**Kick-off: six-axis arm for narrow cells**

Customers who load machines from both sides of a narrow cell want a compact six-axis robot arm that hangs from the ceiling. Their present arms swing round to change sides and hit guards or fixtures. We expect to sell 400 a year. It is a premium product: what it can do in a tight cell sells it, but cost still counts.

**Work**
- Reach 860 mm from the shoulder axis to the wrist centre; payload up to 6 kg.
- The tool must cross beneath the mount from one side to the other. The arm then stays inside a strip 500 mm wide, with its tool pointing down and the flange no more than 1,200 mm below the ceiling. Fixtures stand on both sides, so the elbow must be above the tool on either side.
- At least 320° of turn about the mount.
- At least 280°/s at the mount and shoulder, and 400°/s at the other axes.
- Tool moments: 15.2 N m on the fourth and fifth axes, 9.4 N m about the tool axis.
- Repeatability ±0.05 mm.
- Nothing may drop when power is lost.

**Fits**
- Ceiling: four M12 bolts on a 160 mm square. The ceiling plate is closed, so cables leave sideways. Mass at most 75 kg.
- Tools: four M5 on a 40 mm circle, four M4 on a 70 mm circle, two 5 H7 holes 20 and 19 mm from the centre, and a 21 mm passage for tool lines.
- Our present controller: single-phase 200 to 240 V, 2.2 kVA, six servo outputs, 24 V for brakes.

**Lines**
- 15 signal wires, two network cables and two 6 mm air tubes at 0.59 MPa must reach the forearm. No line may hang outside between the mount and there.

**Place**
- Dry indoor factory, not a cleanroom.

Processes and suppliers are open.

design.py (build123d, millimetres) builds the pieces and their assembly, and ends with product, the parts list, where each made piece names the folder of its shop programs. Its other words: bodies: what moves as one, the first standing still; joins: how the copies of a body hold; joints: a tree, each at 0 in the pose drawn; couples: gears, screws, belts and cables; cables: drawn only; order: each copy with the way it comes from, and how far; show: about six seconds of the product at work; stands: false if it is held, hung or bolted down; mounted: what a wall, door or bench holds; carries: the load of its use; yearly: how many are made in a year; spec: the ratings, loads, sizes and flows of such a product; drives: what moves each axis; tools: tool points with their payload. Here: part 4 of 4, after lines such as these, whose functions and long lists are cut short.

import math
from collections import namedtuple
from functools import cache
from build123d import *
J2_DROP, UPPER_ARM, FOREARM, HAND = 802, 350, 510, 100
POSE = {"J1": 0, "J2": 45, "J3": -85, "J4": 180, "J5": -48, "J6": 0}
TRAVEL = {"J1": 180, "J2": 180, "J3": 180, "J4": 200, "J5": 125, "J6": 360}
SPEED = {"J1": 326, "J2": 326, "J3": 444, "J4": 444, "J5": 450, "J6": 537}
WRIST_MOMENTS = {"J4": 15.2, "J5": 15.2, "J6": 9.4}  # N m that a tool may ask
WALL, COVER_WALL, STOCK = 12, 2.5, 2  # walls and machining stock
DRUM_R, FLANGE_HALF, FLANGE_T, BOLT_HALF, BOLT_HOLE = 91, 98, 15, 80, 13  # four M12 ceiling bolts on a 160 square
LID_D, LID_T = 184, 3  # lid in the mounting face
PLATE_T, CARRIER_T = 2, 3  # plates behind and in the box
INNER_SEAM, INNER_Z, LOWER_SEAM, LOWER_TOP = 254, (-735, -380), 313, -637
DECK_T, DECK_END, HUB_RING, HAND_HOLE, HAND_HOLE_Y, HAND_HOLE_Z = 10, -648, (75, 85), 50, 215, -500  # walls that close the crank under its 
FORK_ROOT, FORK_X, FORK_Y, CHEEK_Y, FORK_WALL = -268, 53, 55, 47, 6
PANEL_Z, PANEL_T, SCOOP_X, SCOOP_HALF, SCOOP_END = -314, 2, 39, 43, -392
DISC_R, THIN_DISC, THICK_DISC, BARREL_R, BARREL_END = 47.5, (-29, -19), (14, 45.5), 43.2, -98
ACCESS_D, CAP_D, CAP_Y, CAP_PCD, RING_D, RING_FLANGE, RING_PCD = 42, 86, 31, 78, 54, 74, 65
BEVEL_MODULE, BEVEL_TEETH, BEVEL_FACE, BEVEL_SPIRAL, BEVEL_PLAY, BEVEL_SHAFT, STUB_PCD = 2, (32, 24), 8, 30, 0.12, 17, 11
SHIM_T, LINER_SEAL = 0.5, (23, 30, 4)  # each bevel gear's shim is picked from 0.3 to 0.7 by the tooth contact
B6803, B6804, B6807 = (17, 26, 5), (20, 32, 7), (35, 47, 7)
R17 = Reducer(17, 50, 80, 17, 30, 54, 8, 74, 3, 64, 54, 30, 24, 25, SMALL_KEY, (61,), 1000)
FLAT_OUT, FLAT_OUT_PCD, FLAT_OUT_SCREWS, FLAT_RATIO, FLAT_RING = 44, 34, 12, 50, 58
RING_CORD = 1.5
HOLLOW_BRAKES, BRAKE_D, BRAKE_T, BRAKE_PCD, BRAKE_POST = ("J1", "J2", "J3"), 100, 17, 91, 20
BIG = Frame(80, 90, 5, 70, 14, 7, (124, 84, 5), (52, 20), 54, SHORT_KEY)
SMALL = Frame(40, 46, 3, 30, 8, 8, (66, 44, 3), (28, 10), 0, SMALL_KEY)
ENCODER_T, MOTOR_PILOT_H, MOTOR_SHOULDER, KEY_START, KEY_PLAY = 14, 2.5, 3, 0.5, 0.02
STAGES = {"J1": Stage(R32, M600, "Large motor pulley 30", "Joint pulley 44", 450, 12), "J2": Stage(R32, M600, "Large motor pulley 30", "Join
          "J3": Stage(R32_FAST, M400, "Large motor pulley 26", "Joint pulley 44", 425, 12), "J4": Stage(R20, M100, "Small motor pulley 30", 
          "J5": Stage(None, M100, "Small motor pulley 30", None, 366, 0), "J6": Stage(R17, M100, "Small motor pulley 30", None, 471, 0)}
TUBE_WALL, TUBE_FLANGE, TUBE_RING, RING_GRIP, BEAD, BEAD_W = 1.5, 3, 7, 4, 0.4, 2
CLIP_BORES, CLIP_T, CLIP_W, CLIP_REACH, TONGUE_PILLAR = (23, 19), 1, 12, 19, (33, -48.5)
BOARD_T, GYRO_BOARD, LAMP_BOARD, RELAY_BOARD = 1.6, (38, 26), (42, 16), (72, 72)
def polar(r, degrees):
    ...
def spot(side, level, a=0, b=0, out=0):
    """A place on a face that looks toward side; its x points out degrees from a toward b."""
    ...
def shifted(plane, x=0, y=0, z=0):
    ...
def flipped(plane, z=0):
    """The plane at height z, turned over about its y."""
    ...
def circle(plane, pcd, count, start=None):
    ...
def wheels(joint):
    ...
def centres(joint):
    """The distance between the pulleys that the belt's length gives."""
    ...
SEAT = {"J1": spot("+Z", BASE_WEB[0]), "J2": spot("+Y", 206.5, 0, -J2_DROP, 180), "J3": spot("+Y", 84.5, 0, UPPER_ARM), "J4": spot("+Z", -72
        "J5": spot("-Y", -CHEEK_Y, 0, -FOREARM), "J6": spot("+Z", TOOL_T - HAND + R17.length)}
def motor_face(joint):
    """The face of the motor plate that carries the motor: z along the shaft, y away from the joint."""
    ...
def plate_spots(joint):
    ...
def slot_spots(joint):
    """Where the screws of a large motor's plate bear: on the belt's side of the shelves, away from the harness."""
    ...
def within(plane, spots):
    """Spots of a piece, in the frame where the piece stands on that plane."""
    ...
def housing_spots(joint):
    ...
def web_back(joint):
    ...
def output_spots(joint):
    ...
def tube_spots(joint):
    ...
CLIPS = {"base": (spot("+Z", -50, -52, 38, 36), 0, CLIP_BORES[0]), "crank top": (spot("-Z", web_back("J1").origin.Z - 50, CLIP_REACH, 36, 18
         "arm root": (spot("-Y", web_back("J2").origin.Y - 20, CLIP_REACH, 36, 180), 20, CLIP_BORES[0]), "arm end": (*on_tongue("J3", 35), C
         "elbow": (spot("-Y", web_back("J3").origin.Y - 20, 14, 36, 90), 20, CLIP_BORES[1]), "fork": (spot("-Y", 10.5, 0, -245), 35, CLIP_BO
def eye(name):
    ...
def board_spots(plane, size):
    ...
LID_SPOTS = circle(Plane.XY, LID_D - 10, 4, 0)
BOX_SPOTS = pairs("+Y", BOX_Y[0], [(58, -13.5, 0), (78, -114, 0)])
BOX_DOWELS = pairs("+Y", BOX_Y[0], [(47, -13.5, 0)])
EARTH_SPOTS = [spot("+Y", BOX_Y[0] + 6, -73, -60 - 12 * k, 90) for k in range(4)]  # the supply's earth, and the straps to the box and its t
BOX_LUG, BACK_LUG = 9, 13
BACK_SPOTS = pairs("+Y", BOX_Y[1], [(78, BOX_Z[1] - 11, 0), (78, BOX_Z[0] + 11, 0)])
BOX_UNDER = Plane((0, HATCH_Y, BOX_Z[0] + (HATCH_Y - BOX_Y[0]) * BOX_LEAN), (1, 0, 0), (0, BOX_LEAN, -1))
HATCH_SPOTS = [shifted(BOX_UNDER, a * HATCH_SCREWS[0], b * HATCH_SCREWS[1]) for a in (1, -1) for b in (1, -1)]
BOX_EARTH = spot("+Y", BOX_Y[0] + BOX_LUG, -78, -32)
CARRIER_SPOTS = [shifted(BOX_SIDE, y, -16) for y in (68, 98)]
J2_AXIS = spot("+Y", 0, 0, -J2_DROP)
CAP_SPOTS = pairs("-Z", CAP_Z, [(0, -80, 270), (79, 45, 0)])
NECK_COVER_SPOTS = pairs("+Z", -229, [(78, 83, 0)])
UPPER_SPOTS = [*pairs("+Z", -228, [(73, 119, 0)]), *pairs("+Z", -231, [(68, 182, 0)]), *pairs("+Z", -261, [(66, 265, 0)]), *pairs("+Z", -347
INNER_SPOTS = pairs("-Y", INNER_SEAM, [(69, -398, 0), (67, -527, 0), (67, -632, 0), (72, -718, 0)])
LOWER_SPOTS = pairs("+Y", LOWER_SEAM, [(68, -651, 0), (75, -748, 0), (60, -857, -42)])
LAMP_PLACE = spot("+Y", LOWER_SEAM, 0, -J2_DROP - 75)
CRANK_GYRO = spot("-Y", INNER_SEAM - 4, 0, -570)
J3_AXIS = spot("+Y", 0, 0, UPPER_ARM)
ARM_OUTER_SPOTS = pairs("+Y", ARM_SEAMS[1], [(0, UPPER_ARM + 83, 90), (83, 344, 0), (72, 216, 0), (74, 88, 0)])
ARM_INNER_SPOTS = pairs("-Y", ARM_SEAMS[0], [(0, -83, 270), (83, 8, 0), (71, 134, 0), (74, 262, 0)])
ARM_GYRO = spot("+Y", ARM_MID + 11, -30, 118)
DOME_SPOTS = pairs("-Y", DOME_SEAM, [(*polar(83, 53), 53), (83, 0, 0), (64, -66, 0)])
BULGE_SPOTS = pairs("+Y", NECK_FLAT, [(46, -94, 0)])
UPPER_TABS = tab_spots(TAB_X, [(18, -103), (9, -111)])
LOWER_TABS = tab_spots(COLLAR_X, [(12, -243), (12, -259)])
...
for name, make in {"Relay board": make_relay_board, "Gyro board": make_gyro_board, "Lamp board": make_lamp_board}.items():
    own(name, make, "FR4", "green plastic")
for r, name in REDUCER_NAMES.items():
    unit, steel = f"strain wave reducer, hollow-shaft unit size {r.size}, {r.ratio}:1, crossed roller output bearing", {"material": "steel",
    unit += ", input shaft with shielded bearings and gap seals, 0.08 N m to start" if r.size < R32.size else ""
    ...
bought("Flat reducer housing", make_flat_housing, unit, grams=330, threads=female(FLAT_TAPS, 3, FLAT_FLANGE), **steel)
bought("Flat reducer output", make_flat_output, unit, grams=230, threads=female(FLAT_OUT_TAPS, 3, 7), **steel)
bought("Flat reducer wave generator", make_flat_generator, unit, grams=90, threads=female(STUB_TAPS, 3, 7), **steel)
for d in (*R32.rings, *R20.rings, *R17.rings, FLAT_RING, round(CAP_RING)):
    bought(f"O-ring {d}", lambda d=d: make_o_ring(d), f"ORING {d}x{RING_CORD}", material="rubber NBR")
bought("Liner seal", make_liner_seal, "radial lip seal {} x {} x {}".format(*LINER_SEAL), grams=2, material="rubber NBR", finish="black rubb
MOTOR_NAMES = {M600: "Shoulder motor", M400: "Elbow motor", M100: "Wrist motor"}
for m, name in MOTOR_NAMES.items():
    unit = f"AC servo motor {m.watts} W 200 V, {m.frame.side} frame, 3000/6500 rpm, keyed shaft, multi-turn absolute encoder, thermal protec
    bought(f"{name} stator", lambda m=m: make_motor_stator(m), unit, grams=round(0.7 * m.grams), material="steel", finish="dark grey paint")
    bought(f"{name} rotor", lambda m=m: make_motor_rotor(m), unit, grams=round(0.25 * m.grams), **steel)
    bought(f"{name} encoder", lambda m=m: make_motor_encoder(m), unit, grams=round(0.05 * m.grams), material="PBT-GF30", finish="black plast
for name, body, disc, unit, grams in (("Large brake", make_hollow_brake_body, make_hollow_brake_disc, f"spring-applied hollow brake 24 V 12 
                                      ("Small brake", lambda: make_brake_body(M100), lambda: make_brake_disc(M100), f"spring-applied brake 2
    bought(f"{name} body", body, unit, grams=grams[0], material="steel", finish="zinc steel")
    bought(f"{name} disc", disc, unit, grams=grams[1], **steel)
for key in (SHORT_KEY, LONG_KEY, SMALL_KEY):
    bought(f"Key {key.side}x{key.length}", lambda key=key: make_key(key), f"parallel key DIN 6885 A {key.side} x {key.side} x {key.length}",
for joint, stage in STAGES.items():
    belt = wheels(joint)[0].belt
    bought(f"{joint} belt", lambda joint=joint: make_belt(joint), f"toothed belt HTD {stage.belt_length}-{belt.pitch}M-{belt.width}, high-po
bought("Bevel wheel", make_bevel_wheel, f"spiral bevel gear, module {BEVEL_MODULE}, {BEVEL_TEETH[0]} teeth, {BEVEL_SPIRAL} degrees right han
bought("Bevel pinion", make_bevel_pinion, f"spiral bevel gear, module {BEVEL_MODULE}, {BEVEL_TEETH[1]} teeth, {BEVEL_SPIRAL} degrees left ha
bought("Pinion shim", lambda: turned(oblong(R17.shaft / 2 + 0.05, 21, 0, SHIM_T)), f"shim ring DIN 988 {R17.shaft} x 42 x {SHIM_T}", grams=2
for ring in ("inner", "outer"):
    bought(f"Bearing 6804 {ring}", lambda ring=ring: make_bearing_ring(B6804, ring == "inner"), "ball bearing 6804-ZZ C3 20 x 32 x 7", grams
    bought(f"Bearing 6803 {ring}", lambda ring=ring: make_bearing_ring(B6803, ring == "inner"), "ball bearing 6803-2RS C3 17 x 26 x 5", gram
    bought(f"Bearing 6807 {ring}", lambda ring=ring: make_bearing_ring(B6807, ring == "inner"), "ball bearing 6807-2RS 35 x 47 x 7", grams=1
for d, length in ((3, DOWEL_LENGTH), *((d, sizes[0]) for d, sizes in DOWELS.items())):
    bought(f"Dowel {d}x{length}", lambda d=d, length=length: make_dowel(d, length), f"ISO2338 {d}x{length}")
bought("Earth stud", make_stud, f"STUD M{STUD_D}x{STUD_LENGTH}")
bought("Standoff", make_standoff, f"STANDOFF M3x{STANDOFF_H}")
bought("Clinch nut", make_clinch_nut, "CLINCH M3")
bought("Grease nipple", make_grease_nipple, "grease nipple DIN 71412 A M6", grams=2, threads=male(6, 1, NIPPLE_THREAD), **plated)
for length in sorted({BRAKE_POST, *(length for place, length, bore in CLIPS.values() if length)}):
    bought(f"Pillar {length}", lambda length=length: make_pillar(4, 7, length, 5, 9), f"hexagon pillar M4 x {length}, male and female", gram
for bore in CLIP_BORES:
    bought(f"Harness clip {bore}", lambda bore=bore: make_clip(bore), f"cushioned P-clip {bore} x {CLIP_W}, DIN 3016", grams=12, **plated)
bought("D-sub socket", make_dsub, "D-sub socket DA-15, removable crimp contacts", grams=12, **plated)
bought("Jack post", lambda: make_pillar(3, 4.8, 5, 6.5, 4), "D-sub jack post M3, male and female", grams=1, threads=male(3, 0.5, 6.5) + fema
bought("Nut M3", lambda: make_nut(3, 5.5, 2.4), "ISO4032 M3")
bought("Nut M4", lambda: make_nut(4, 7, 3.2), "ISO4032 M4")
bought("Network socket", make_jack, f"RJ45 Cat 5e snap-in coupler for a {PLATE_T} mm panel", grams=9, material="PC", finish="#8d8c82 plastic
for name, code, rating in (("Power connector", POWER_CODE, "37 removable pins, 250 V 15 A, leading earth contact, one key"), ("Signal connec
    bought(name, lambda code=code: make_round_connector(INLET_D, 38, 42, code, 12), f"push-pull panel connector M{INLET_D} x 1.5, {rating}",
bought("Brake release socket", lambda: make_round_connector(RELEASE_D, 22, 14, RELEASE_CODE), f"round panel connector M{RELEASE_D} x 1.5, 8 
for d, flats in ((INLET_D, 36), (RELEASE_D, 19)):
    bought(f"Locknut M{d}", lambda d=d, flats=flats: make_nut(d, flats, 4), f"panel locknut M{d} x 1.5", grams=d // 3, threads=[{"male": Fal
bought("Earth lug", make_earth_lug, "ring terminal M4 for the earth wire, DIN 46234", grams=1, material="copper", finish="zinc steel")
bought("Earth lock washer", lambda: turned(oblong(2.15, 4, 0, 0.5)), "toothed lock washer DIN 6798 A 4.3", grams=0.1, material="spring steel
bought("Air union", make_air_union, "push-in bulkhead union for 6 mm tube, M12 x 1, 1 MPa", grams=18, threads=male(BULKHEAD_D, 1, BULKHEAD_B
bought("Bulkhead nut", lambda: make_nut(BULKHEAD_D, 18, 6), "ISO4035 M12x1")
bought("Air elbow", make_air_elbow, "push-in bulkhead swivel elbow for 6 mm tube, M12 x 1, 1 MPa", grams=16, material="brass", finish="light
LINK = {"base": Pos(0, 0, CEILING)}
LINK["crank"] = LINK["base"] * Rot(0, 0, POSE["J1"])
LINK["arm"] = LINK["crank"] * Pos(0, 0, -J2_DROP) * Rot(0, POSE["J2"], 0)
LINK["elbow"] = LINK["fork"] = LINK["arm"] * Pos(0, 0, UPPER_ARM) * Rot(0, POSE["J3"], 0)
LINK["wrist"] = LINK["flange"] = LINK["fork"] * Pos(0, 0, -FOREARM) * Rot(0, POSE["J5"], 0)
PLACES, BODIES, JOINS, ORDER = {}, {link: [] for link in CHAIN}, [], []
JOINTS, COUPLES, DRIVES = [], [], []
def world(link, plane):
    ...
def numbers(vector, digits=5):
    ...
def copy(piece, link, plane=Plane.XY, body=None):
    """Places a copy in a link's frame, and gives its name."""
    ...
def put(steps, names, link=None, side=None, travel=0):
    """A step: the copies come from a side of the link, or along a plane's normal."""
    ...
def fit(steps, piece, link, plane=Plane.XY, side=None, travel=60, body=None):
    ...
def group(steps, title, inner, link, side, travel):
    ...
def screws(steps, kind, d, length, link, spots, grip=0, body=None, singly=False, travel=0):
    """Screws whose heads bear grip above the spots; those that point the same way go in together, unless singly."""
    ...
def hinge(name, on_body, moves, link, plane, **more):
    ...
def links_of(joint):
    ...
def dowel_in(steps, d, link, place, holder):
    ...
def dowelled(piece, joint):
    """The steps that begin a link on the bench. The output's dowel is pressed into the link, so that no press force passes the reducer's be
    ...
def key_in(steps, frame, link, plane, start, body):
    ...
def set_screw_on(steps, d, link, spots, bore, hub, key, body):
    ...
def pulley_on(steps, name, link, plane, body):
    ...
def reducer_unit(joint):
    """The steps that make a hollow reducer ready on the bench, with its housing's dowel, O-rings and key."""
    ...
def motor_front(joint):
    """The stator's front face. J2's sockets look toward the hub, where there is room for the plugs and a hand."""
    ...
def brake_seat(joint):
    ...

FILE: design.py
def motor_unit(steps, joint, link, driven, follows, side, travel):
    """Motor, brake, pulley and plate, built on the bench and screwed into the link."""
    stage, face, bench, body = STAGES[joint], motor_face(joint), [], f"{joint} rotor"
    m, frame, name = stage.motor, stage.motor.frame, MOTOR_NAMES[stage.motor]
    front = shifted(face, z=-m.brake)
    stator, rotor = copy(f"{name} stator", link, motor_front(joint)), copy(f"{name} rotor", link, front, body)
    put(bench, [stator, rotor, copy(f"{name} encoder", link, motor_front(joint))])
    if m.brake:
        put(bench, [copy("Small brake body", link, front), copy("Small brake disc", link, front, body)], link, face, 45)
    if frame is SMALL:
        fit(bench, "Small motor plate", link, face, travel=25)
    key_in(bench, frame, link, face, MOTOR_SHOULDER, body)
    wheel = pulley_on(bench, stage.driver, link, shifted(face, z=MOTOR_SHOULDER), body)
    if frame is BIG:
        fit(bench, "Large motor plate", link, face, travel=30)
    screws(bench, "Cap screw", frame.screw, 12 if frame is BIG else 25, link, circle(flipped(front, -frame.ear), frame.pcd, 4))
    group(steps, f"{joint} motor", bench, link, side, travel)
    if frame is BIG:
        screws(steps, "Washer screw", frame.screw, 16, link, slot_spots(joint))
    else:
        screws(steps, "Washer screw", frame.screw, 10, link, plate_spots(joint), frame.plate[2])
    belt = wheels(joint)[0].belt
    middle = shifted(face, y=-centres(joint), z=m.pulley - belt.face / 2)
    band = copy(f"{joint} belt", link, middle)
    steps.append({"put": [band], "in_place": "wound"})  # the endless belt is looped on slack, and tensioned by sliding the motor plate before its screws are tightened
    hinge(body, link, body, link, face if joint in ("J5", "J6") else flipped(face))
    COUPLES.append({"follows": body, "drive": follows, "between": [wheel, driven], "belt": band})
    rated, peak = TORQUES[joint]
    DRIVES.append({"joint": joint, "by": [stator, rotor], "rated": rated, "peak": peak, "speed": SPEED[joint], "brake": bool(m.brake) or joint in HOLLOW_BRAKES, **({"with": "J5"} if joint == "J6" else {})})


# N m: the motor's rated and threefold peak torque through belt and reducer at 72 to 78%, capped by the reducer's own limits.
TORQUES = {"J1": (177, 395), "J2": (177, 395), "J3": (85, 255), "J4": (19, 58), "J5": (18, 39), "J6": (14, 42)}


def clip_on(steps, name, link):
    place, length, bore = CLIPS[name]
    if length:
        fit(steps, f"Pillar {length}", link, shifted(place, z=-length), travel=12)
    fit(steps, f"Harness clip {bore}", link, place, travel=10)
    screws(steps, "Cap screw", 4, 10, link, [place], 2 * CLIP_T)


def reducer_in(steps, joint):
    """A hollow reducer, with its pulley, is screwed into its link. Gives the pulley."""
    link, stage, seat, bench = links_of(joint)[0], STAGES[joint], SEAT[joint], reducer_unit(joint)
    r = stage.reducer
    wheel = pulley_on(bench, stage.driven, link, shifted(seat, z=r.pilot_h + 1), f"{joint} input")
    if joint in HOLLOW_BRAKES:
        put(bench, [copy(f"Pillar {BRAKE_POST}", link, s) for s in within(seat, post_spots(r))], link, seat, 12)
    group(steps, f"{joint} reducer", bench, link, flipped(seat), 90)
    screws(steps, "Cap screw", r.screw, {32: 35, 20: 25}[r.size], link, housing_spots(joint), r.flange)
    return wheel


def drive_in(steps, joint, side, travel):
    link, body = links_of(joint)[0], f"{joint} input"
    motor_unit(steps, joint, link, reducer_in(steps, joint), body, side, travel)
    if joint in HOLLOW_BRAKES:
        seat = brake_seat(joint)
        put(steps, [copy("Large brake body", link, seat), copy("Large brake disc", link, seat, body)], link, seat, 110)
        screws(steps, "Cap screw", 4, 25, link, within(seat, BRAKE_SPOTS))


def output_on(steps, joint):
    """The next link is screwed to the reducer's output, and the cable tube lines the bore."""
    carried, r, back = links_of(joint)[1], STAGES[joint].reducer, web_back(joint)
    screws(steps, "Washer screw", r.screw, 20, carried, output_spots(joint), travel=70)
    tube = fit(steps, f"Cable tube {r.size}", carried, flipped(back), back, tube_length(joint) + 5)
    screws(steps, "Cap screw", 3, 8, carried, tube_spots(joint), TUBE_FLANGE)
    JOINS.append([fit(steps, f"Tube ring {r.size}", carried, flipped(back, RING_GRIP - tube_length(joint)), travel=12), tube, "snap"])


def bearing(steps, size, link, plane, inner_body, outer_body, side):
    rings = [copy(f"Bearing {size} inner", link, plane, inner_body), copy(f"Bearing {size} outer", link, plane, outer_body)]
    put(steps, rings, link, side, 12)
    return rings


def wrist_group():
    steps, along = [], spot("+Y", 0)
    housing = fit(steps, "Wrist housing", "wrist")
    dowel_in(steps, 3, "wrist", WRIST_DOWEL, housing)
    flat = [copy("Flat reducer housing", "fork", SEAT["J5"]), copy("Flat reducer wave generator", "fork", SEAT["J5"], "J5 input"), copy("Flat reducer output", "wrist", spot("-Y", -CHEEK_Y))]
    put(steps, flat, "wrist", "-Y", 25)
    hinge("J5 input", "fork", "J5 input", "fork", SEAT["J5"])
    COUPLES.append({"follows": "J5 input", "drive": "J5", "ratio": -(FLAT_RATIO + 1), "between": flat[1:], "unit": True})  # both turn the same way; their axes point apart
    fit(steps, f"O-ring {FLAT_RING}", "fork", shifted(SEAT["J5"], z=-0.28 * RING_CORD), travel=6)
    screws(steps, "Washer screw", 3, 10, "wrist", J5_SCREWS)
    for y in (THIN_DISC[1] - PLUG_T, THICK_DISC[0]):
        JOINS.append([fit(steps, "Wrist plug", "wrist", spot("+Y", y), travel=75), housing, "glue"])  # set in sealant, and prised out to reach the J5 screws
    JOINS.append([fit(steps, "Flange liner", "wrist", spot("+Z", LINER_FOOT), "-Z", 85), housing, "glue"])
    bench, down = reducer_unit("J6"), spot("-Z", 0, out=180)
    pinion = fit(bench, "Bevel pinion", "wrist", down, "+Z", 30, "J6 input")
    set_screw_on(bench, 3, "wrist", within(down, PINION_TAPS), R17.shaft, PINION_HUB, R17.key, "J6 input")
    group(steps, "J6 reducer", bench, "wrist", "-Z", 80)
    screws(steps, "Cap screw", 3, 25, "wrist", housing_spots("J6"), R17.flange)
    fit(steps, "Cap shim", "wrist", CAP_SEAT, travel=20)
    cartridge, shaft = [], []
    cap = fit(cartridge, "Bearing cap", "wrist", along)
    fit(cartridge, f"O-ring {CAP_RING:g}", "wrist", spot("+Y", sum(CAP_GROOVE[2:]) / 2), travel=8)
    seats = [bearing(cartridge, 6803, "wrist", spot("+Y", CAP_Y), "J6 bevel", "wrist", "-Y")]
    axle = fit(shaft, "Bevel shaft", "wrist", along, body="J6 bevel")
    wheel = fit(shaft, "Bevel wheel", "wrist", along, travel=30, body="J6 bevel")
    screws(shaft, "Cap screw", 3, 8, "wrist", within(along, WHEEL_SPOTS), body="J6 bevel")
    group(cartridge, "bevel shaft", shaft, "wrist", "-Y", 30)  # a sleeve through the empty second seat backs the first inner ring
    seats.append(bearing(cartridge, 6803, "wrist", spot("+Y", STUB_FACE - B6803[2]), "J6 bevel", "wrist", "+Y"))  # pressed on by its inner ring
    JOINS.extend([inner, axle, "press"] for inner, outer in seats)
    group(steps, "bevel cartridge", cartridge, "wrist", "+Y", 40)
    screws(steps, "Cap screw", 3, 12, "wrist", circle(CAP_SEAT, CAP_PCD, 4), SHIM_T + CAP_T)
    inner, _ = bearing(steps, 6807, "wrist", spot("+Y", STUB_FACE - B6807[2]), "wrist", "fork", "+Y")
    JOINS.append([inner, cap, "press"])
    fit(steps, "Grease nipple", "wrist", GREASE_SPOTS[0], travel=12)
    screws(steps, "Set screw", 6, 6, "wrist", GREASE_SPOTS[1:], -0.3)  # set in sealant; it comes out to let the old grease go
    face, bench = spot("+Z", -HAND), []
    flange = fit(bench, "Tool flange", "flange", face)
    dowel_in(bench, 3, "flange", *within(face, [FLANGE_DOWEL]), flange)
    group(steps, "tool flange", bench, "flange", "-Z", 20)
    screws(steps, "Cap screw", 3, 12, "flange", within(face, TOOL_SCREWS))
    hinge("J6 bevel", "wrist", "J6 bevel", "wrist", along)
    # The J6 belt comes from the fork, so the bevel shaft also rolls on it when J5 tilts; the controller takes that out, and these couples hold for J5 at rest
    COUPLES.append({"follows": "J6 bevel", "drive": "J6 input", "ratio": BEVEL_TEETH[1] / BEVEL_TEETH[0], "between": [wheel, pinion]})
    return steps


def sockets(steps, plate, link, face, dsubs, jacks):
    for place in dsubs:
        fit(steps, "D-sub socket", link, shifted(face, *place), travel=15)
    for place in dsub_screws(dsubs):
        fit(steps, "Jack post", link, shifted(face, *place, 1), travel=12)
        fit(steps, "Nut M3", link, flipped(shifted(face, *place), -PLATE_T), travel=12)
    for place in jacks:
        JOINS.append([fit(steps, "Network socket", link, shifted(face, *place), travel=22), plate, "snap"])


def fork_group():
    steps, panel = [], []
    fork = fit(steps, "Fork", "fork")
    dowel_in(steps, 5, "fork", SPOOL_DOWEL, fork)
    clip_on(steps, "fork", "fork")
    group(steps, "wrist", wrist_group(), "fork", "-Z", 120)
    for s in DOWEL_SPOTS:
        JOINS.append([fit(steps, f"Dowel 3x{DOWEL_LENGTH}", "fork", shifted(s, z=-DOWEL_SUNK), travel=16), fork, "press"])
    screws(steps, "Washer screw", 3, 10, "fork", FLAT_SPOTS)
    fit(steps, "Cheek ring", "fork", RING_SEAT, travel=20)
    screws(steps, "Cap screw", 3, 8, "fork", circle(RING_SEAT, RING_PCD, 4, 0), 3)
    for joint, link, plane, body in (("J5", "fork", shifted(SEAT["J5"], z=STUB_FACE - CHEEK_Y), "J5 input"), ("J6", "wrist", spot("+Y", STUB_FACE), "J6 bevel")):
        if joint == "J5":
            bench = []
            wheel = fit(bench, "Wrist pulley", link, plane, body=body)
            JOINS.append([bearing(bench, 6804, link, shifted(plane, z=WRIST_TEETH - 1 - B6804[2]), body, link, flipped(plane))[0], wheel, "press"])
            group(steps, "J5 pulley", bench, link, plane, 25)
        else:
            wheel = fit(steps, "Wrist pulley", link, plane, travel=25, body=body)
        screws(steps, "Cap screw", 3, 20, link, within(plane, WRIST_PULLEY_SPOTS), body=body)
        motor_unit(steps, joint, "fork", wheel, body, motor_face(joint), 100)
    plate = fit(panel, "User panel", "fork", PANEL)
    sockets(panel, plate, "fork", flipped(PANEL), [PANEL_DSUB], PANEL_JACKS)
    group(steps, "user panel", panel, "fork", "+X", 50)
    screws(steps, "Pan screw", 3, 8, "fork", PANEL_SPOTS, PANEL_T)
    for s in AIR_SPOTS:
        fit(steps, "Air elbow", "fork", s, travel=20)
    return steps


def board_on(steps, piece, link, plane, size):
    fit(steps, piece, link, plane, travel=20)
    screws(steps, "Pan screw", 3, 6, link, board_spots(plane, size), BOARD_T)


def cover_on(steps, piece, link, spots, side, plane=Plane.XY, screw=4, travel=70):
    fit(steps, piece, link, plane, side, travel)
    screws(steps, "Sems screw", screw, 12 if screw == 4 else 10, link, spots, COVER_WALL)


def arm_group():
    """The upper arm with its drive and the elbow. On the robot, its outer cover comes off once J2 has swung the arm clear of the crank."""
    steps = dowelled("Upper arm", "J2")
    drive_in(steps, "J3", "+Y", 120)
    elbow = dowelled("Elbow", "J3")
    cover_on(elbow, "Elbow cover", "elbow", BULGE_SPOTS, "+Y", travel=50)
    group(steps, "elbow", elbow, "elbow", "-Y", 60)
    output_on(steps, "J3")
    clip_on(steps, "arm end", "arm")
    board_on(steps, "Gyro board", "arm", ARM_GYRO, GYRO_BOARD)
    cover_on(steps, "Arm outer cover", "arm", ARM_OUTER_SPOTS, "+Y", travel=40)
    return steps


def earth_lug(steps, place):
    """A lug on a toothed washer, which bites through to the metal."""
    fit(steps, "Earth lock washer", "base", place, travel=12)
    fit(steps, "Earth lug", "base", shifted(place, z=0.5), travel=12)


def earth_screw(place):
    earth_lug(ORDER, place)
    screws(ORDER, "Cap screw", 4, 8, "base", [place], LUG_TOP)


def earth_stud(steps, place, plate):
    JOINS.append([fit(steps, "Earth stud", "base", shifted(place, z=-PLATE_T), flipped(place), 12), plate, "press"])
    earth_lug(steps, place)
    fit(steps, "Nut M4", "base", shifted(place, z=LUG_TOP), travel=12)


LUG_TOP, BACK_EARTH, INLET_EARTH = 1.3, flipped(shifted(BACK, *BACK_STUD)), flipped(shifted(BACK, *INLET_STUD), PLATE_T)


def box_group():
    for place in EARTH_SPOTS:
        earth_screw(place)
    for place in BOX_DOWELS:
        dowel_in(ORDER, 5, "base", place, "Base-1")
    fit(ORDER, "Connector box", "base", side="+Y", travel=100)
    screws(ORDER, "Cap screw", 4, 16, "base", BOX_SPOTS, BOX_LUG)
    earth_screw(BOX_EARTH)
    fit(ORDER, "Box hatch", "base", BOX_UNDER, travel=8)
    screws(ORDER, "Sems screw", 3, 10, "base", HATCH_SPOTS, PLATE_T)
    card, back, face = [], [], shifted(BACK, z=PLATE_T)
    carrier = fit(card, "Board carrier", "base", CARRIER)
    for place in RELAY_HOLES:
        JOINS.append([fit(card, "Standoff", "base", shifted(CARRIER, *place), flipped(CARRIER), 12), carrier, "press"])
    fit(card, "Relay board", "base", shifted(CARRIER, z=STANDOFF_H), travel=15)
    screws(card, "Pan screw", 3, 6, "base", [shifted(CARRIER, *place, STANDOFF_H) for place in RELAY_HOLES], BOARD_T)
    ORDER.extend([{"group": "relay card", "steps": card}, {"put": ["@relay card"], "path": [[-15, 0, 0], [0, 110, 0]]}])
    screws(ORDER, "Pan screw", 3, 8, "base", CARRIER_SPOTS)
    plate = fit(back, "Connector plate", "base", BACK)
    for place in INLET_SCREWS:
        JOINS.append([fit(back, "Clinch nut", "base", flipped(shifted(BACK, *place)), travel=8), plate, "press"])
    earth_stud(back, BACK_EARTH, plate)
    sockets(back, plate, "base", face, BACK_DSUBS, BACK_JACKS)
    for piece, nut, place in (*(("Air union", "Bulkhead nut", place) for place in BACK_AIR), ("Brake release socket", f"Locknut M{RELEASE_D}", BACK_RELEASE)):
        fit(back, piece, "base", shifted(face, *place), travel=20)
        fit(back, nut, "base", flipped(shifted(BACK, *place)), travel=20)
    inlet = []
    earth_stud(inlet, INLET_EARTH, fit(inlet, "Inlet plate", "base", face))
    group(back, "inlet plate", inlet, "base", face, 20)
    screws(back, "Pan screw", 3, 6, "base", [shifted(face, *place) for place in INLET_SCREWS], PLATE_T)
    for piece, place in zip(("Power connector", "Signal connector"), INLETS):
        fit(back, piece, "base", shifted(face, *place, PLATE_T), travel=15)
        fit(back, f"Locknut M{INLET_D}", "base", flipped(shifted(face, *place)), travel=15)
    group(ORDER, "connector plate", back, "base", "+Y", 40)
    screws(ORDER, "Sems screw", 4, 12, "base", BACK_SPOTS, PLATE_T)


# The ranges are the controller's; no axis has a hard stop. It also bars the J2 and J3 poses in which the forearm would meet the base or the crank:
# J2 is given with the forearm folded, and J3 with the upper arm clear of the crank
CLEAR_POSE = {"J2": {"J3": 0}, "J3": {"J2": 120}}
for joint, link, plane in (("J1", "base", Plane.XY), ("J2", "crank", J2_AXIS), ("J3", "arm", J3_AXIS), ("J4", "elbow", Plane.XY), ("J5", "wrist", spot("+Y", 0)), ("J6", "wrist", Plane.XY)):
    first = {"after": {other: angle - POSE[other] for other, angle in CLEAR_POSE[joint].items()}} if joint in CLEAR_POSE else {}
    hinge(joint, *links_of(joint), link, plane, range=[-TRAVEL[joint] - POSE[joint], TRAVEL[joint] - POSE[joint]], **first)

HALF_TURN = spot("+Z", 0, out=180)
fit(ORDER, "Base", "base")
drive_in(ORDER, "J1", "+Y", 130)
group(ORDER, "crank", dowelled("Crank", "J1"), "crank", "-Z", 60)
output_on(ORDER, "J1")
drive_in(ORDER, "J2", "+Y", 130)
board_on(ORDER, "Gyro board", "crank", CRANK_GYRO, GYRO_BOARD)
cover_on(ORDER, "Inner cover", "crank", INNER_SPOTS, "-Y", travel=60)
group(ORDER, "upper arm", arm_group(), "arm", "-Y", 60)
output_on(ORDER, "J2")
elbow_pulley = reducer_in(ORDER, "J4")
group(ORDER, "spool", dowelled("Spool", "J4"), "fork", "-Z", 60)
output_on(ORDER, "J4")
clip_on(ORDER, "elbow", "elbow")
motor_unit(ORDER, "J4", "elbow", elbow_pulley, "J4 input", "+Z", 140)
group(ORDER, "fork", fork_group(), "fork", "-Z", 30)
screws(ORDER, "Washer screw", 5, 20, "fork", SPOOL_SPOTS, SPOOL_T, singly=True)
for name, link in (("base", "base"), ("crank top", "crank"), ("crank foot", "crank"), ("arm root", "arm")):
    clip_on(ORDER, name, link)
board_on(ORDER, "Lamp board", "crank", LAMP_PLACE, LAMP_BOARD)
cover_on(ORDER, "Hub cap", "crank", CAP_SPOTS, "-Z", travel=40)
ORDER.append({"put": [copy("Neck cover", "crank")], "path": [[0, 24, 0], [0, 0, 8], [0, 160, 0]]})
screws(ORDER, "Sems screw", 4, 12, "crank", NECK_COVER_SPOTS, COVER_WALL, singly=True)
cover_on(ORDER, "Upper cover", "crank", UPPER_SPOTS, "+Z", travel=40)
box_group()
fit(ORDER, "Base lid", "base", spot("+Z", -LID_T), travel=20)
screws(ORDER, "Countersunk screw", 3, 10, "base", LID_SPOTS, -0.05)
lamp = []
JOINS.append([fit(lamp, "Lower cover", "crank"), fit(lamp, "Lamp lens", "crank", spot("+Y", LOWER_SEAM, 0, -J2_DROP), "-Y", 15), "glue"])
group(ORDER, "lower cover", lamp, "crank", "+Y", 50)
screws(ORDER, "Sems screw", 4, 12, "crank", LOWER_SPOTS, COVER_WALL)
cover_on(ORDER, "Arm inner cover", "arm", ARM_INNER_SPOTS, "-Y", travel=18)
cover_on(ORDER, "Elbow dome", "elbow", DOME_SPOTS, "-Y", travel=90)
cover_on(ORDER, "Panel hood", "fork", HOOD_SPOTS, "+X", screw=3, travel=40)
cover_on(ORDER, "Fork cover", "fork", SIDE_SPOTS, "+Y", screw=3, travel=18)
cover_on(ORDER, "Fork cover", "fork", within(HALF_TURN, SIDE_SPOTS), "-Y", HALF_TURN, 3, 40)
for piece, link, spots, side, plane in (("Upper collar", "elbow", UPPER_TABS[:4], "+Y", Plane.XY), ("Upper collar", "elbow", UPPER_TABS[4:], "-Y", HALF_TURN),
                                        ("Lower collar", "fork", LOWER_TABS[:4], "+Y", Plane.XY), ("Humped collar", "fork", LOWER_TABS[4:], "-Y", HALF_TURN)):
    cover_on(ORDER, piece, link, spots, side, plane, travel=85)

# ---------------------------------------------------------------- harness
# Rails, all from the controller (200 to 240 V, 2.2 kVA), which holds the mains breaker and each output's current limit, and whose two-channel stop circuit cuts motor and brake power:
#   motor power, 3 x 200 V from one servo drive an axis, by the power connector: J1 and J2 4.4 A (13 A peak) and J3 2.8 A (8.5 A peak) on 0.75 mm2, J4 to J6 1.1 A (3.3 A peak) on 0.3 mm2
#   brakes, 24 V, one output an axis, two cores in each power cable: J1 to J3 0.5 A, J4 to J6 0.3 A; the release socket feeds the same cores
#   encoders, 5 V 0.9 A in all, by the signal connector to the relay board, then one cable a motor; a 1.5 A fuse on the board guards them, and its 3.6 V cell, behind a diode and a resistor, keeps their turn counts
#   gyros, 5 V 20 mA each, and the motor-power lamp, 24 V 15 mA, from the relay board
#   protective earth from the power connector to a screw of its own in the base, from there by a strap each to the box, the connector plate and the inlet plate, and by a core of each power cable to that motor's frame and the link that it is screwed to
#   user lines from the connector plate to the fork: 15 wires, two Cat 5e cables, and two air tubes for 0.59 MPa, each in one length between its push-in fittings
# The lines are torsion-rated and lie loose between the clips. They are clipped with each joint at its zero, the middle of its travel, so the pose twists them.
# The belts of J1 to J4 ring the harness: to change one, the lines beyond it are unplugged and drawn back through that joint; no link comes off.
# The plugs at the cables' ends are not drawn, and the cables that join another at a connector end on that connector
# Diameter, colour and place in the bundle of each line.
LINES = {"air 1": (6, "blue plastic", -0.3, 2.6), "air 2": (6, "white plastic", -6.3, 1.3), "user": (5, "grey rubber", 1.3, -6.8), "network 1": (4.5, "violet plastic", -5.7, -4), "network 2": (4.5, "violet plastic", -1.3, -2.6),
         "J6 power": (4, "orange plastic", 2.2, 7.1), "J5 power": (4, "orange plastic", 3.7, -0.6), "J6 encoder": (3.2, "black rubber", -4.8, 5.7), "J5 encoder": (3.2, "black rubber", -1.5, 7.4),
         "J4 power": (4, "orange plastic", 7.3, 1.4), "J4 encoder": (3.2, "black rubber", -2.9, -6.9), "J3 power": (5, "orange plastic", 8.3, -3.1), "J3 encoder": (3.2, "black rubber", 6.3, -7.2),
         "arm gyro": (3, "grey rubber", -4.3, 8.9), "J2 power": (5, "orange plastic", 6.6, 5.9), "J2 encoder": (3.2, "black rubber", -9.4, -2.6), "crank gyro": (3, "grey rubber", -6, -7.9), "lamp": (3, "grey rubber", 4.4, -4.1)}
CABLES = []


def trunk():
    """The bundle's centre line, stretch by stretch: link, corner, bend radius. A joint's stretch runs free from clip to clip, and straight through the bore."""
    box, top, foot, root, end, turn, last = map(eye, CLIPS)
    side, leg = -51.5, 286
    return {"box": [("base", (side, 124, box.Z), 0), ("base", (side, side * box.Y / box.X, box.Z), 26), ("base", box, 0)],
            "J1": [("base", (0, 0, box.Z), 40), ("base", (0, 0, -108), 0), ("crank", (0, 0, -205), 0), ("crank", (0, 0, top.Z), 22), ("crank", top, 0)],
            "knee": [("crank", (0, 125, top.Z), 60), ("crank", (0, leg, -335), 60), ("crank", (0, leg, -440), 0)],
            "leg": [("crank", (0, leg, -540), 80), ("crank", (foot.X, leg, -620), 60), ("crank", (foot.X, leg, -670), 60)],
            "foot": [("crank", (foot.X, foot.Y, -722), 60), ("crank", foot, 0)],
            "J2": [("crank", (foot.X, foot.Y, 26 - J2_DROP), 24), ("crank", (0, foot.Y, -J2_DROP), 26), ("crank", (0, 240, -J2_DROP), 0), ("arm", (0, 175, 0), 0), ("arm", (0, root.Y, 0), 22), ("arm", root, 0)],
            "arm root": [("arm", (0, root.Y, 52), 24), ("arm", (12, 136, 84), 30)],
            "arm": [("arm", (end.X, 136, 128), 30), ("arm", (end.X, 136, 156), 30), ("arm", (end.X, end.Y, 205), 40), ("arm", end, 0)],
            "J3": [("arm", (end.X, end.Y, UPPER_ARM - 26), 24), ("arm", (0, end.Y, UPPER_ARM), 24), ("arm", (0, 118, UPPER_ARM), 0), ("elbow", (0, 55, 0), 0),
                   ("elbow", (0, 0, 0), 20), ("elbow", (49, 0, 0), 20), ("elbow", (46, 0, turn.Z), 20), ("elbow", turn, 0)],
            "J4": [("elbow", (-18, 0, turn.Z), 20), ("elbow", (-13, -5, -2), 24), ("elbow", (0, 0, -31), 20), ("elbow", (0, 0, -62), 0), ("fork", (0, 0, -93), 0), ("fork", (0, 0, -126), 30),
                   ("fork", (-16, 0, -172), 30), ("fork", (last.X, last.Y, -218), 30), ("fork", last, 0)],  # the bow in the spool gives the length that the twist takes up
            "fork": [("fork", (last.X, last.Y, -262), 20)]}


def placed(route):
    return [(link, (LINK[link] * Pos(*corner)).position, r) for link, corner, r in route]


def in_bundle(a, b, last):
    """The trunk to the end of its stretch last, or to the first corner after a joint's clip, moved to a place in the bundle."""
    route, twists, counts, offset, out = [], [], {}, Vector(a, 0, b), []
    for name, corners in trunk().items():
        run = placed(corners)
        steps = [(q[1] - p[1]).length for p, q in zip([*(route[-1:] or run[:1]), *run], run)]
        twists += [-POSE.get(name, 0) * step / sum(steps) for step in steps]
        route += run
        counts[name] = len(route) + (name in POSE)
    ways = [(q[1] - p[1]).normalized() for p, q in zip(route, route[1:])]
    for (link, corner, r), twist, before, after in zip(route, twists, [ways[0], *ways], [*ways, ways[-1]]):
        offset, mitre = offset.rotate(Axis((0, 0, 0), before), twist), before + after
        shift = offset - before * (offset.dot(mitre) / before.dot(mitre))
        out.append((link, corner + shift, r))
        offset = shift - after * shift.dot(after)
    return out[:counts[last]]


def cable(d, finish, route):
    """A cable along straight runs and round bends."""
    lengths = [(q[1] - p[1]).length for p, q in zip(route, route[1:])]
    ways = [(q[1] - p[1]).normalized() for p, q in zip(route, route[1:])]
    turns = [0, *(math.tan(math.acos(max(-1, min(1, u.dot(v)))) / 2) for u, v in zip(ways, ways[1:])), 0]
    legs = [(r or 4 * d) * t for (link, corner, r), t in zip(route, turns)]
    room = [min(1, (length - 0.4) / max(a + b, 1e-6)) for length, a, b in zip(lengths, legs, legs[1:])]
    through = []
    for k, (link, corner, r) in enumerate(route):
        before, after = ways[max(k - 1, 0)], ways[min(k, len(ways) - 1)]
        leg = legs[k] * min(room[max(k - 1, 0):k + 1])
        if leg < 0.5:
            stations = [(corner, after)]
        else:
            half = math.atan(turns[k])
            crown = corner + (after - before).normalized() * (leg / math.sin(half) - leg / turns[k])
            stations = [(corner - before * leg, before), (crown, (before + after).normalized()), (corner + after * leg, after)]
        through += [[link, numbers(p, 2), numbers(t, 4)] for p, t in stations]
    CABLES.append({"d": d, "finish": finish, "through": through})


def lead(link, mouth, length, *corners):
    """From a socket straight out by length, then through corners."""
    return placed([(link, p, 0) for p in (mouth.origin, shifted(mouth, z=length).origin, *corners)])


def motor_mouth(joint, k):
    return within(motor_front(joint), motor_sockets(STAGES[joint].motor))[k]


def brake_mouth(joint):
    return within(brake_seat(joint), [BRAKE_SOCKET])[0] if joint in HOLLOW_BRAKES else motor_mouth(joint, 2)


def lug_mouth(place):
    return within(place, [spot("+Y", 11, 0, 2.6)])[0]


def on_board(plane, place):
    return shifted(plane, *place, BOARD_T + SOCKET_H)


def behind_plate(place, depth):
    return flipped(shifted(BACK, *place), PLATE_T - depth)


def behind_panel(place, depth):
    return shifted(PANEL, *place, depth)

def wire_up():
    relay, power, signal = shifted(CARRIER, z=STANDOFF_H), behind_plate(INLETS[0], INLET_THREAD - PLATE_T), behind_plate(INLETS[1], INLET_THREAD - PLATE_T)
    from_power = lambda k: shifted(power, *polar(9, 60 * k))
    starts = {"air 1": lead("base", behind_plate(BACK_AIR[0], BULKHEAD_BACK), 14, (-52, 170, -66), (-52, 146, -38)), "air 2": lead("base", behind_plate(BACK_AIR[1], BULKHEAD_BACK), 16, (-58, 168, -76), (-58, 146, -38)),
              "user": lead("base", behind_plate(BACK_DSUBS[0], DSUB_BACK), 25), "network 1": lead("base", behind_plate(BACK_JACKS[1], JACK_BACK), 15, (-57, 150, -42)),
              "network 2": lead("base", behind_plate(BACK_JACKS[0], JACK_BACK), 12, (-52, 168, -46))}
    for k, joint in enumerate(("J2", "J3", "J4", "J5", "J6")):
        starts[f"{joint} power"] = lead("base", from_power(k + 1), 17, (-46, 190, -60 + k), (-47, 150, -40))
    for k, name in enumerate(("J2", "J3", "J4", "J5", "J6", "crank gyro", "arm gyro", "lamp")):
        mouth = on_board(relay, RELAY_SOCKETS[name])
        starts[name if len(name) > 2 else f"{name} encoder"] = lead("base", mouth, 13, (49, 146 + 3 * k, -14), (-46, 146 + 3 * k, -14))
    beside_motor = lambda y: ((54, y, -775), (54, y, -715))
    ends = {"crank gyro": ("knee", lead("crank", on_board(CRANK_GYRO, GYRO_SOCKET), 11, (0, 229.5, HAND_HOLE_Z), (-6, 276, HAND_HOLE_Z))),
            "lamp": ("leg", lead("crank", on_board(LAMP_PLACE, LAMP_SOCKET), 10, (10, 331, -850), (58, 318, -812), (60, 318, -715))),
            "J2 power": ("leg", lead("crank", motor_mouth("J2", 0), 29, *beside_motor(312))), "J2 encoder": ("leg", lead("crank", motor_mouth("J2", 1), 29, *beside_motor(324))),
            "arm gyro": ("arm root", lead("arm", on_board(ARM_GYRO, GYRO_SOCKET), 14, (-24, 184, 155), (-14, 138, 155))),
            "J3 power": ("arm root", lead("arm", motor_mouth("J3", 0), 22, (0, 134, 150))), "J3 encoder": ("arm root", lead("arm", motor_mouth("J3", 1), 16, (6, 134, 152))),
            "J4 power": ("J3", lead("elbow", motor_mouth("J4", 0), 26, (32, -42, 50), (-18, -42, 52))), "J4 encoder": ("J3", lead("elbow", motor_mouth("J4", 1), 20, (26, -47, 54), (-16, -47, 56))),
            "user": ("fork", lead("fork", behind_panel(PANEL_DSUB, DSUB_BACK), 18, (30, 0, -284)))}
    for k, (place, air) in enumerate(zip(PANEL_JACKS, AIR_SPOTS)):
        ends[f"network {k + 1}"] = ("fork", lead("fork", behind_panel(place, JACK_BACK), 9))
        ends[f"air {k + 1}"] = ("fork", lead("fork", flipped(air, -BULKHEAD_BACK), 19))
    for k in (0, 1):
        kind = ("power", "encoder")[k]
        for joint in ("J5", "J6"):
            mouth = motor_mouth(joint, k)
            x, y = math.copysign(27, mouth.z_dir.X), mouth.origin.Y
            ends[f"{joint} {kind}"] = ("fork", lead("fork", mouth, 21, (x, y, -288)))
    for name, (d, finish, a, b) in LINES.items():
        last, tail = ends[name]
        cable(d, finish, starts[name] + in_bundle(a, b, last) + tail[::-1])
    cable(5, "orange plastic", lead("base", from_power(0), 10) + lead("base", motor_mouth("J1", 0), 10)[::-1])
    cable(3.2, "black rubber", lead("base", on_board(relay, RELAY_SOCKETS["J1"]), 14) + lead("base", motor_mouth("J1", 1), 16)[::-1])
    cable(5, "black rubber", lead("base", signal, 28) + lead("base", on_board(relay, RELAY_SOCKETS["signal"]), 16)[::-1])
    earths = [lead("base", power, 22, (-50, 188, -64)), lead("base", lug_mouth(BOX_EARTH), 9, (-78, 135, -53), (-50, 135, -72)),
              lead("base", lug_mouth(BACK_EARTH), 9, (-76, 195, -109), (-50, 160, -84)), lead("base", lug_mouth(INLET_EARTH), 9, (52, 196, -90), (-50, 190, -96))]
    for start, place in zip(earths, EARTH_SPOTS):
        cable(2.4, "green and yellow plastic", start + lead("base", lug_mouth(place), 12)[::-1])
    cable(4, "grey rubber", lead("base", behind_plate(BACK_RELEASE, INLET_THREAD), 16, (-10, 190, -70)) + lead("base", shifted(power, 2, 2), 24)[::-1])
    cable(4, "grey rubber", lead("base", behind_plate(BACK_DSUBS[1], DSUB_BACK), 18) + lead("base", shifted(signal, 5), 22)[::-1])
    round_motor = {"J1": ((-44, 80, -97), (-44, 178, -80)), "J2": ((0, 272, -762),), "J3": ((-48, 137, 300), (-48, 176, 160))}
    for joint, link in (("J1", "base"), ("J2", "crank"), ("J3", "arm"), ("J4", "elbow"), ("J5", "fork"), ("J6", "fork")):
        cable(2, "red plastic", lead(link, brake_mouth(joint), 9, *round_motor.get(joint, ())) + lead(link, motor_mouth(joint, 0), 18 if joint == "J2" else 9)[::-1])


wire_up()


def laid(piece):
    return [place * SHAPES[piece]() for place in PLACES[piece]]


if __name__ == "__main__":
    assembly = Compound(children=[
        *laid("Base"),  # Base
        *laid("Connector box"),  # Connector box
        *laid("Crank"),  # Crank
        *laid("Upper arm"),  # Upper arm
        *laid("Elbow"),  # Elbow
        *laid("Fork"),  # Fork
        *laid("Wrist housing"),  # Wrist housing
        *laid("Spool"),  # Spool
        *laid("Hub cap"),  # Hub cap
        *laid("Neck cover"),  # Neck cover
        *laid("Upper cover"),  # Upper cover
        *laid("Inner cover"),  # Inner cover
        *laid("Lower cover"),  # Lower cover
        *laid("Arm outer cover"),  # Arm outer cover
        *laid("Arm inner cover"),  # Arm inner cover
        *laid("Elbow dome"),  # Elbow dome
        *laid("Elbow cover"),  # Elbow cover
        *laid("Upper collar"),  # Upper collar
        *laid("Lower collar"),  # Lower collar
        *laid("Humped collar"),  # Humped collar
        *laid("Fork cover"),  # Fork cover
        *laid("Panel hood"),  # Panel hood
        *laid("Lamp lens"),  # Lamp lens
        *laid("Base lid"),  # Base lid
        *laid("Box hatch"),  # Box hatch
        *laid("Connector plate"),  # Connector plate
        *laid("Inlet plate"),  # Inlet plate
        *laid("Board carrier"),  # Board carrier
        *laid("Large motor plate"),  # Large motor plate
        *laid("Small motor plate"),  # Small motor plate
        *laid("User panel"),  # User panel
        *laid("Wrist plug"),  # Wrist plug
        *laid("Large motor pulley 30"),  # Large motor pulley 30
        *laid("Large motor pulley 26"),  # Large motor pulley 26
        *laid("Small motor pulley 30"),  # Small motor pulley 30
        *laid("Joint pulley 44"),  # Joint pulley 44
        *laid("Joint pulley 48"),  # Joint pulley 48
        *laid("Wrist pulley"),  # Wrist pulley
        *laid("Cable tube 32"),  # Cable tube 32
        *laid("Tube ring 32"),  # Tube ring 32
        *laid("Cable tube 20"),  # Cable tube 20
        *laid("Tube ring 20"),  # Tube ring 20
        *laid("Bevel shaft"),  # Bevel shaft
        *laid("Bearing cap"),  # Bearing cap
        *laid("Cap shim"),  # Cap shim
        *laid("Cheek ring"),  # Cheek ring
        *laid("Tool flange"),  # Tool flange
        *laid("Flange liner"),  # Flange liner
        *laid("Relay board"),  # Relay board
        *laid("Gyro board"),  # Gyro board
        *laid("Lamp board"),  # Lamp board
        *laid("Reducer 32 i80 housing"),  # Reducer 32 i80 housing
        *laid("Reducer 32 i80 output"),  # Reducer 32 i80 output
        *laid("Reducer 32 i80 wave generator"),  # Reducer 32 i80 wave generator
        *laid("Reducer 32 i80 lip seal"),  # Reducer 32 i80 lip seal
        *laid("Reducer 32 i50 housing"),  # Reducer 32 i50 housing
        *laid("Reducer 32 i50 output"),  # Reducer 32 i50 output
        *laid("Reducer 32 i50 wave generator"),  # Reducer 32 i50 wave generator
        *laid("Reducer 32 i50 lip seal"),  # Reducer 32 i50 lip seal
        *laid("Reducer 20 i50 housing"),  # Reducer 20 i50 housing
        *laid("Reducer 20 i50 output"),  # Reducer 20 i50 output
        *laid("Reducer 20 i50 wave generator"),  # Reducer 20 i50 wave generator
        *laid("Reducer 20 i50 lip seal"),  # Reducer 20 i50 lip seal
        *laid("Reducer 17 i50 housing"),  # Reducer 17 i50 housing
        *laid("Reducer 17 i50 output"),  # Reducer 17 i50 output
        *laid("Reducer 17 i50 wave generator"),  # Reducer 17 i50 wave generator
        *laid("Reducer 17 i50 lip seal"),  # Reducer 17 i50 lip seal
        *laid("Flat reducer housing"),  # Flat reducer housing
        *laid("Flat reducer output"),  # Flat reducer output
        *laid("Flat reducer wave generator"),  # Flat reducer wave generator
        *laid("O-ring 115"),  # O-ring 115
        *laid("O-ring 80"),  # O-ring 80
        *laid("O-ring 71"),  # O-ring 71
        *laid("O-ring 50"),  # O-ring 50
        *laid("O-ring 61"),  # O-ring 61
        *laid("O-ring 58"),  # O-ring 58
        *laid("O-ring 83"),  # O-ring 83
        *laid("Liner seal"),  # Liner seal
        *laid("Shoulder motor stator"),  # Shoulder motor stator
        *laid("Shoulder motor rotor"),  # Shoulder motor rotor
        *laid("Shoulder motor encoder"),  # Shoulder motor encoder
        *laid("Elbow motor stator"),  # Elbow motor stator
        *laid("Elbow motor rotor"),  # Elbow motor rotor
        *laid("Elbow motor encoder"),  # Elbow motor encoder
        *laid("Wrist motor stator"),  # Wrist motor stator
        *laid("Wrist motor rotor"),  # Wrist motor rotor
        *laid("Wrist motor encoder"),  # Wrist motor encoder
        *laid("Large brake body"),  # Large brake body
        *laid("Large brake disc"),  # Large brake disc
        *laid("Small brake body"),  # Small brake body
        *laid("Small brake disc"),  # Small brake disc
        *laid("Key 5x16"),  # Key 5x16
        *laid("Key 5x25"),  # Key 5x25
        *laid("Key 2x12"),  # Key 2x12
        *laid("J1 belt"),  # J1 belt
        *laid("J2 belt"),  # J2 belt
        *laid("J3 belt"),  # J3 belt
        *laid("J4 belt"),  # J4 belt
        *laid("J5 belt"),  # J5 belt
        *laid("J6 belt"),  # J6 belt
        *laid("Bevel wheel"),  # Bevel wheel
        *laid("Bevel pinion"),  # Bevel pinion
        *laid("Pinion shim"),  # Pinion shim
        *laid("Bearing 6804 inner"),  # Bearing 6804 inner
        *laid("Bearing 6803 inner"),  # Bearing 6803 inner
        *laid("Bearing 6807 inner"),  # Bearing 6807 inner
        *laid("Bearing 6804 outer"),  # Bearing 6804 outer
        *laid("Bearing 6803 outer"),  # Bearing 6803 outer
        *laid("Bearing 6807 outer"),  # Bearing 6807 outer
        *laid("Dowel 3x16"),  # Dowel 3x16
        *laid("Dowel 3x8"),  # Dowel 3x8
        *laid("Dowel 5x10"),  # Dowel 5x10
        *laid("Earth stud"),  # Earth stud
        *laid("Standoff"),  # Standoff
        *laid("Clinch nut"),  # Clinch nut
        *laid("Grease nipple"),  # Grease nipple
        *laid("Pillar 20"),  # Pillar 20
        *laid("Pillar 35"),  # Pillar 35
        *laid("Pillar 50"),  # Pillar 50
        *laid("Harness clip 23"),  # Harness clip 23
        *laid("Harness clip 19"),  # Harness clip 19
        *laid("D-sub socket"),  # D-sub socket
        *laid("Jack post"),  # Jack post
        *laid("Nut M3"),  # Nut M3
        *laid("Nut M4"),  # Nut M4
        *laid("Network socket"),  # Network socket
        *laid("Power connector"),  # Power connector
        *laid("Signal connector"),  # Signal connector
        *laid("Brake release socket"),  # Brake release socket
        *laid("Locknut M32"),  # Locknut M32
        *laid("Locknut M16"),  # Locknut M16
        *laid("Earth lug"),  # Earth lug
        *laid("Earth lock washer"),  # Earth lock washer
        *laid("Air union"),  # Air union
        *laid("Bulkhead nut"),  # Bulkhead nut
        *laid("Air elbow"),  # Air elbow
        *laid("Set screw M4x6"),  # Set screw M4x6
        *laid("Cap screw M5x35"),  # Cap screw M5x35
        *laid("Cap screw M5x12"),  # Cap screw M5x12
        *laid("Washer screw M5x16"),  # Washer screw M5x16
        *laid("Washer screw M5x20"),  # Washer screw M5x20
        *laid("Cap screw M3x8"),  # Cap screw M3x8
        *laid("Cap screw M4x25"),  # Cap screw M4x25
        *laid("Pan screw M3x6"),  # Pan screw M3x6
        *laid("Sems screw M4x12"),  # Sems screw M4x12
        *laid("Cap screw M4x10"),  # Cap screw M4x10
        *laid("Set screw M3x6"),  # Set screw M3x6
        *laid("Cap screw M3x25"),  # Cap screw M3x25
        *laid("Washer screw M3x20"),  # Washer screw M3x20
        *laid("Washer screw M3x10"),  # Washer screw M3x10
        *laid("Cap screw M3x12"),  # Cap screw M3x12
        *laid("Set screw M6x6"),  # Set screw M6x6
        *laid("Cap screw M3x20"),  # Cap screw M3x20
        *laid("Pan screw M3x8"),  # Pan screw M3x8
        *laid("Cap screw M4x8"),  # Cap screw M4x8
        *laid("Cap screw M4x16"),  # Cap screw M4x16
        *laid("Sems screw M3x10"),  # Sems screw M3x10
        *laid("Countersunk screw M3x10"),  # Countersunk screw M3x10
    ])

product = {
    "name": "Ceiling-mounted folding six-axis robot arm", "yearly": 400, "pieces": PIECES, "bodies": BODIES, "joins": JOINS, "joints": JOINTS, "couples": COUPLES, "drives": DRIVES,
    "tools": [{"on": "Tool flange-1", "at": numbers(world("flange", spot("-Z", -HAND)).origin), "payload_kg": 6}],
    "carries": [{"on": ["Tool flange-1"], "newtons": 59}], "cables": CABLES, "order": ORDER, "stands": False, "mounted": ["Base-1"],
    "spec": {"grams": 64800, "volts": 200, "watts": 1900, "mates": [["Base-1", f"holes {2 * BOLT_HALF}"]],
             "loads": [{"joint": joint, "newton_metres": moment} for joint, moment in WRIST_MOMENTS.items()],
             "flows": [{"of": "air", "bar": 5.9, "bore": 4, "in": numbers(world("base", shifted(BACK, *inlet, PLATE_T + 2)).origin), "out": numbers(world("fork", shifted(outlet, 7, 0, ELBOW_HIGH)).origin)} for inlet, outlet in zip(BACK_AIR, AIR_SPOTS)]},
    "show": [{"move": {"J2": 25, "J3": -55, "J5": 120}, "seconds": 1}, {"move": {"J2": -45, "J3": -5, "J5": 50, "J4": -90}, "seconds": 1.2},
             {"move": {"J2": -100, "J3": 165, "J4": -200, "J5": 100, "J6": 180}, "seconds": 1.6}, {"move": {"J1": 120, "J4": -180, "J6": -180}, "seconds": 1.2},
             {"move": {"J1": -60, "J2": -45, "J3": -5, "J4": -90, "J5": 50, "J6": 0}, "seconds": 1.6}, {"move": {"J1": 0, "J2": 0, "J3": 0, "J4": 0, "J5": 0}, "seconds": 1}],
}
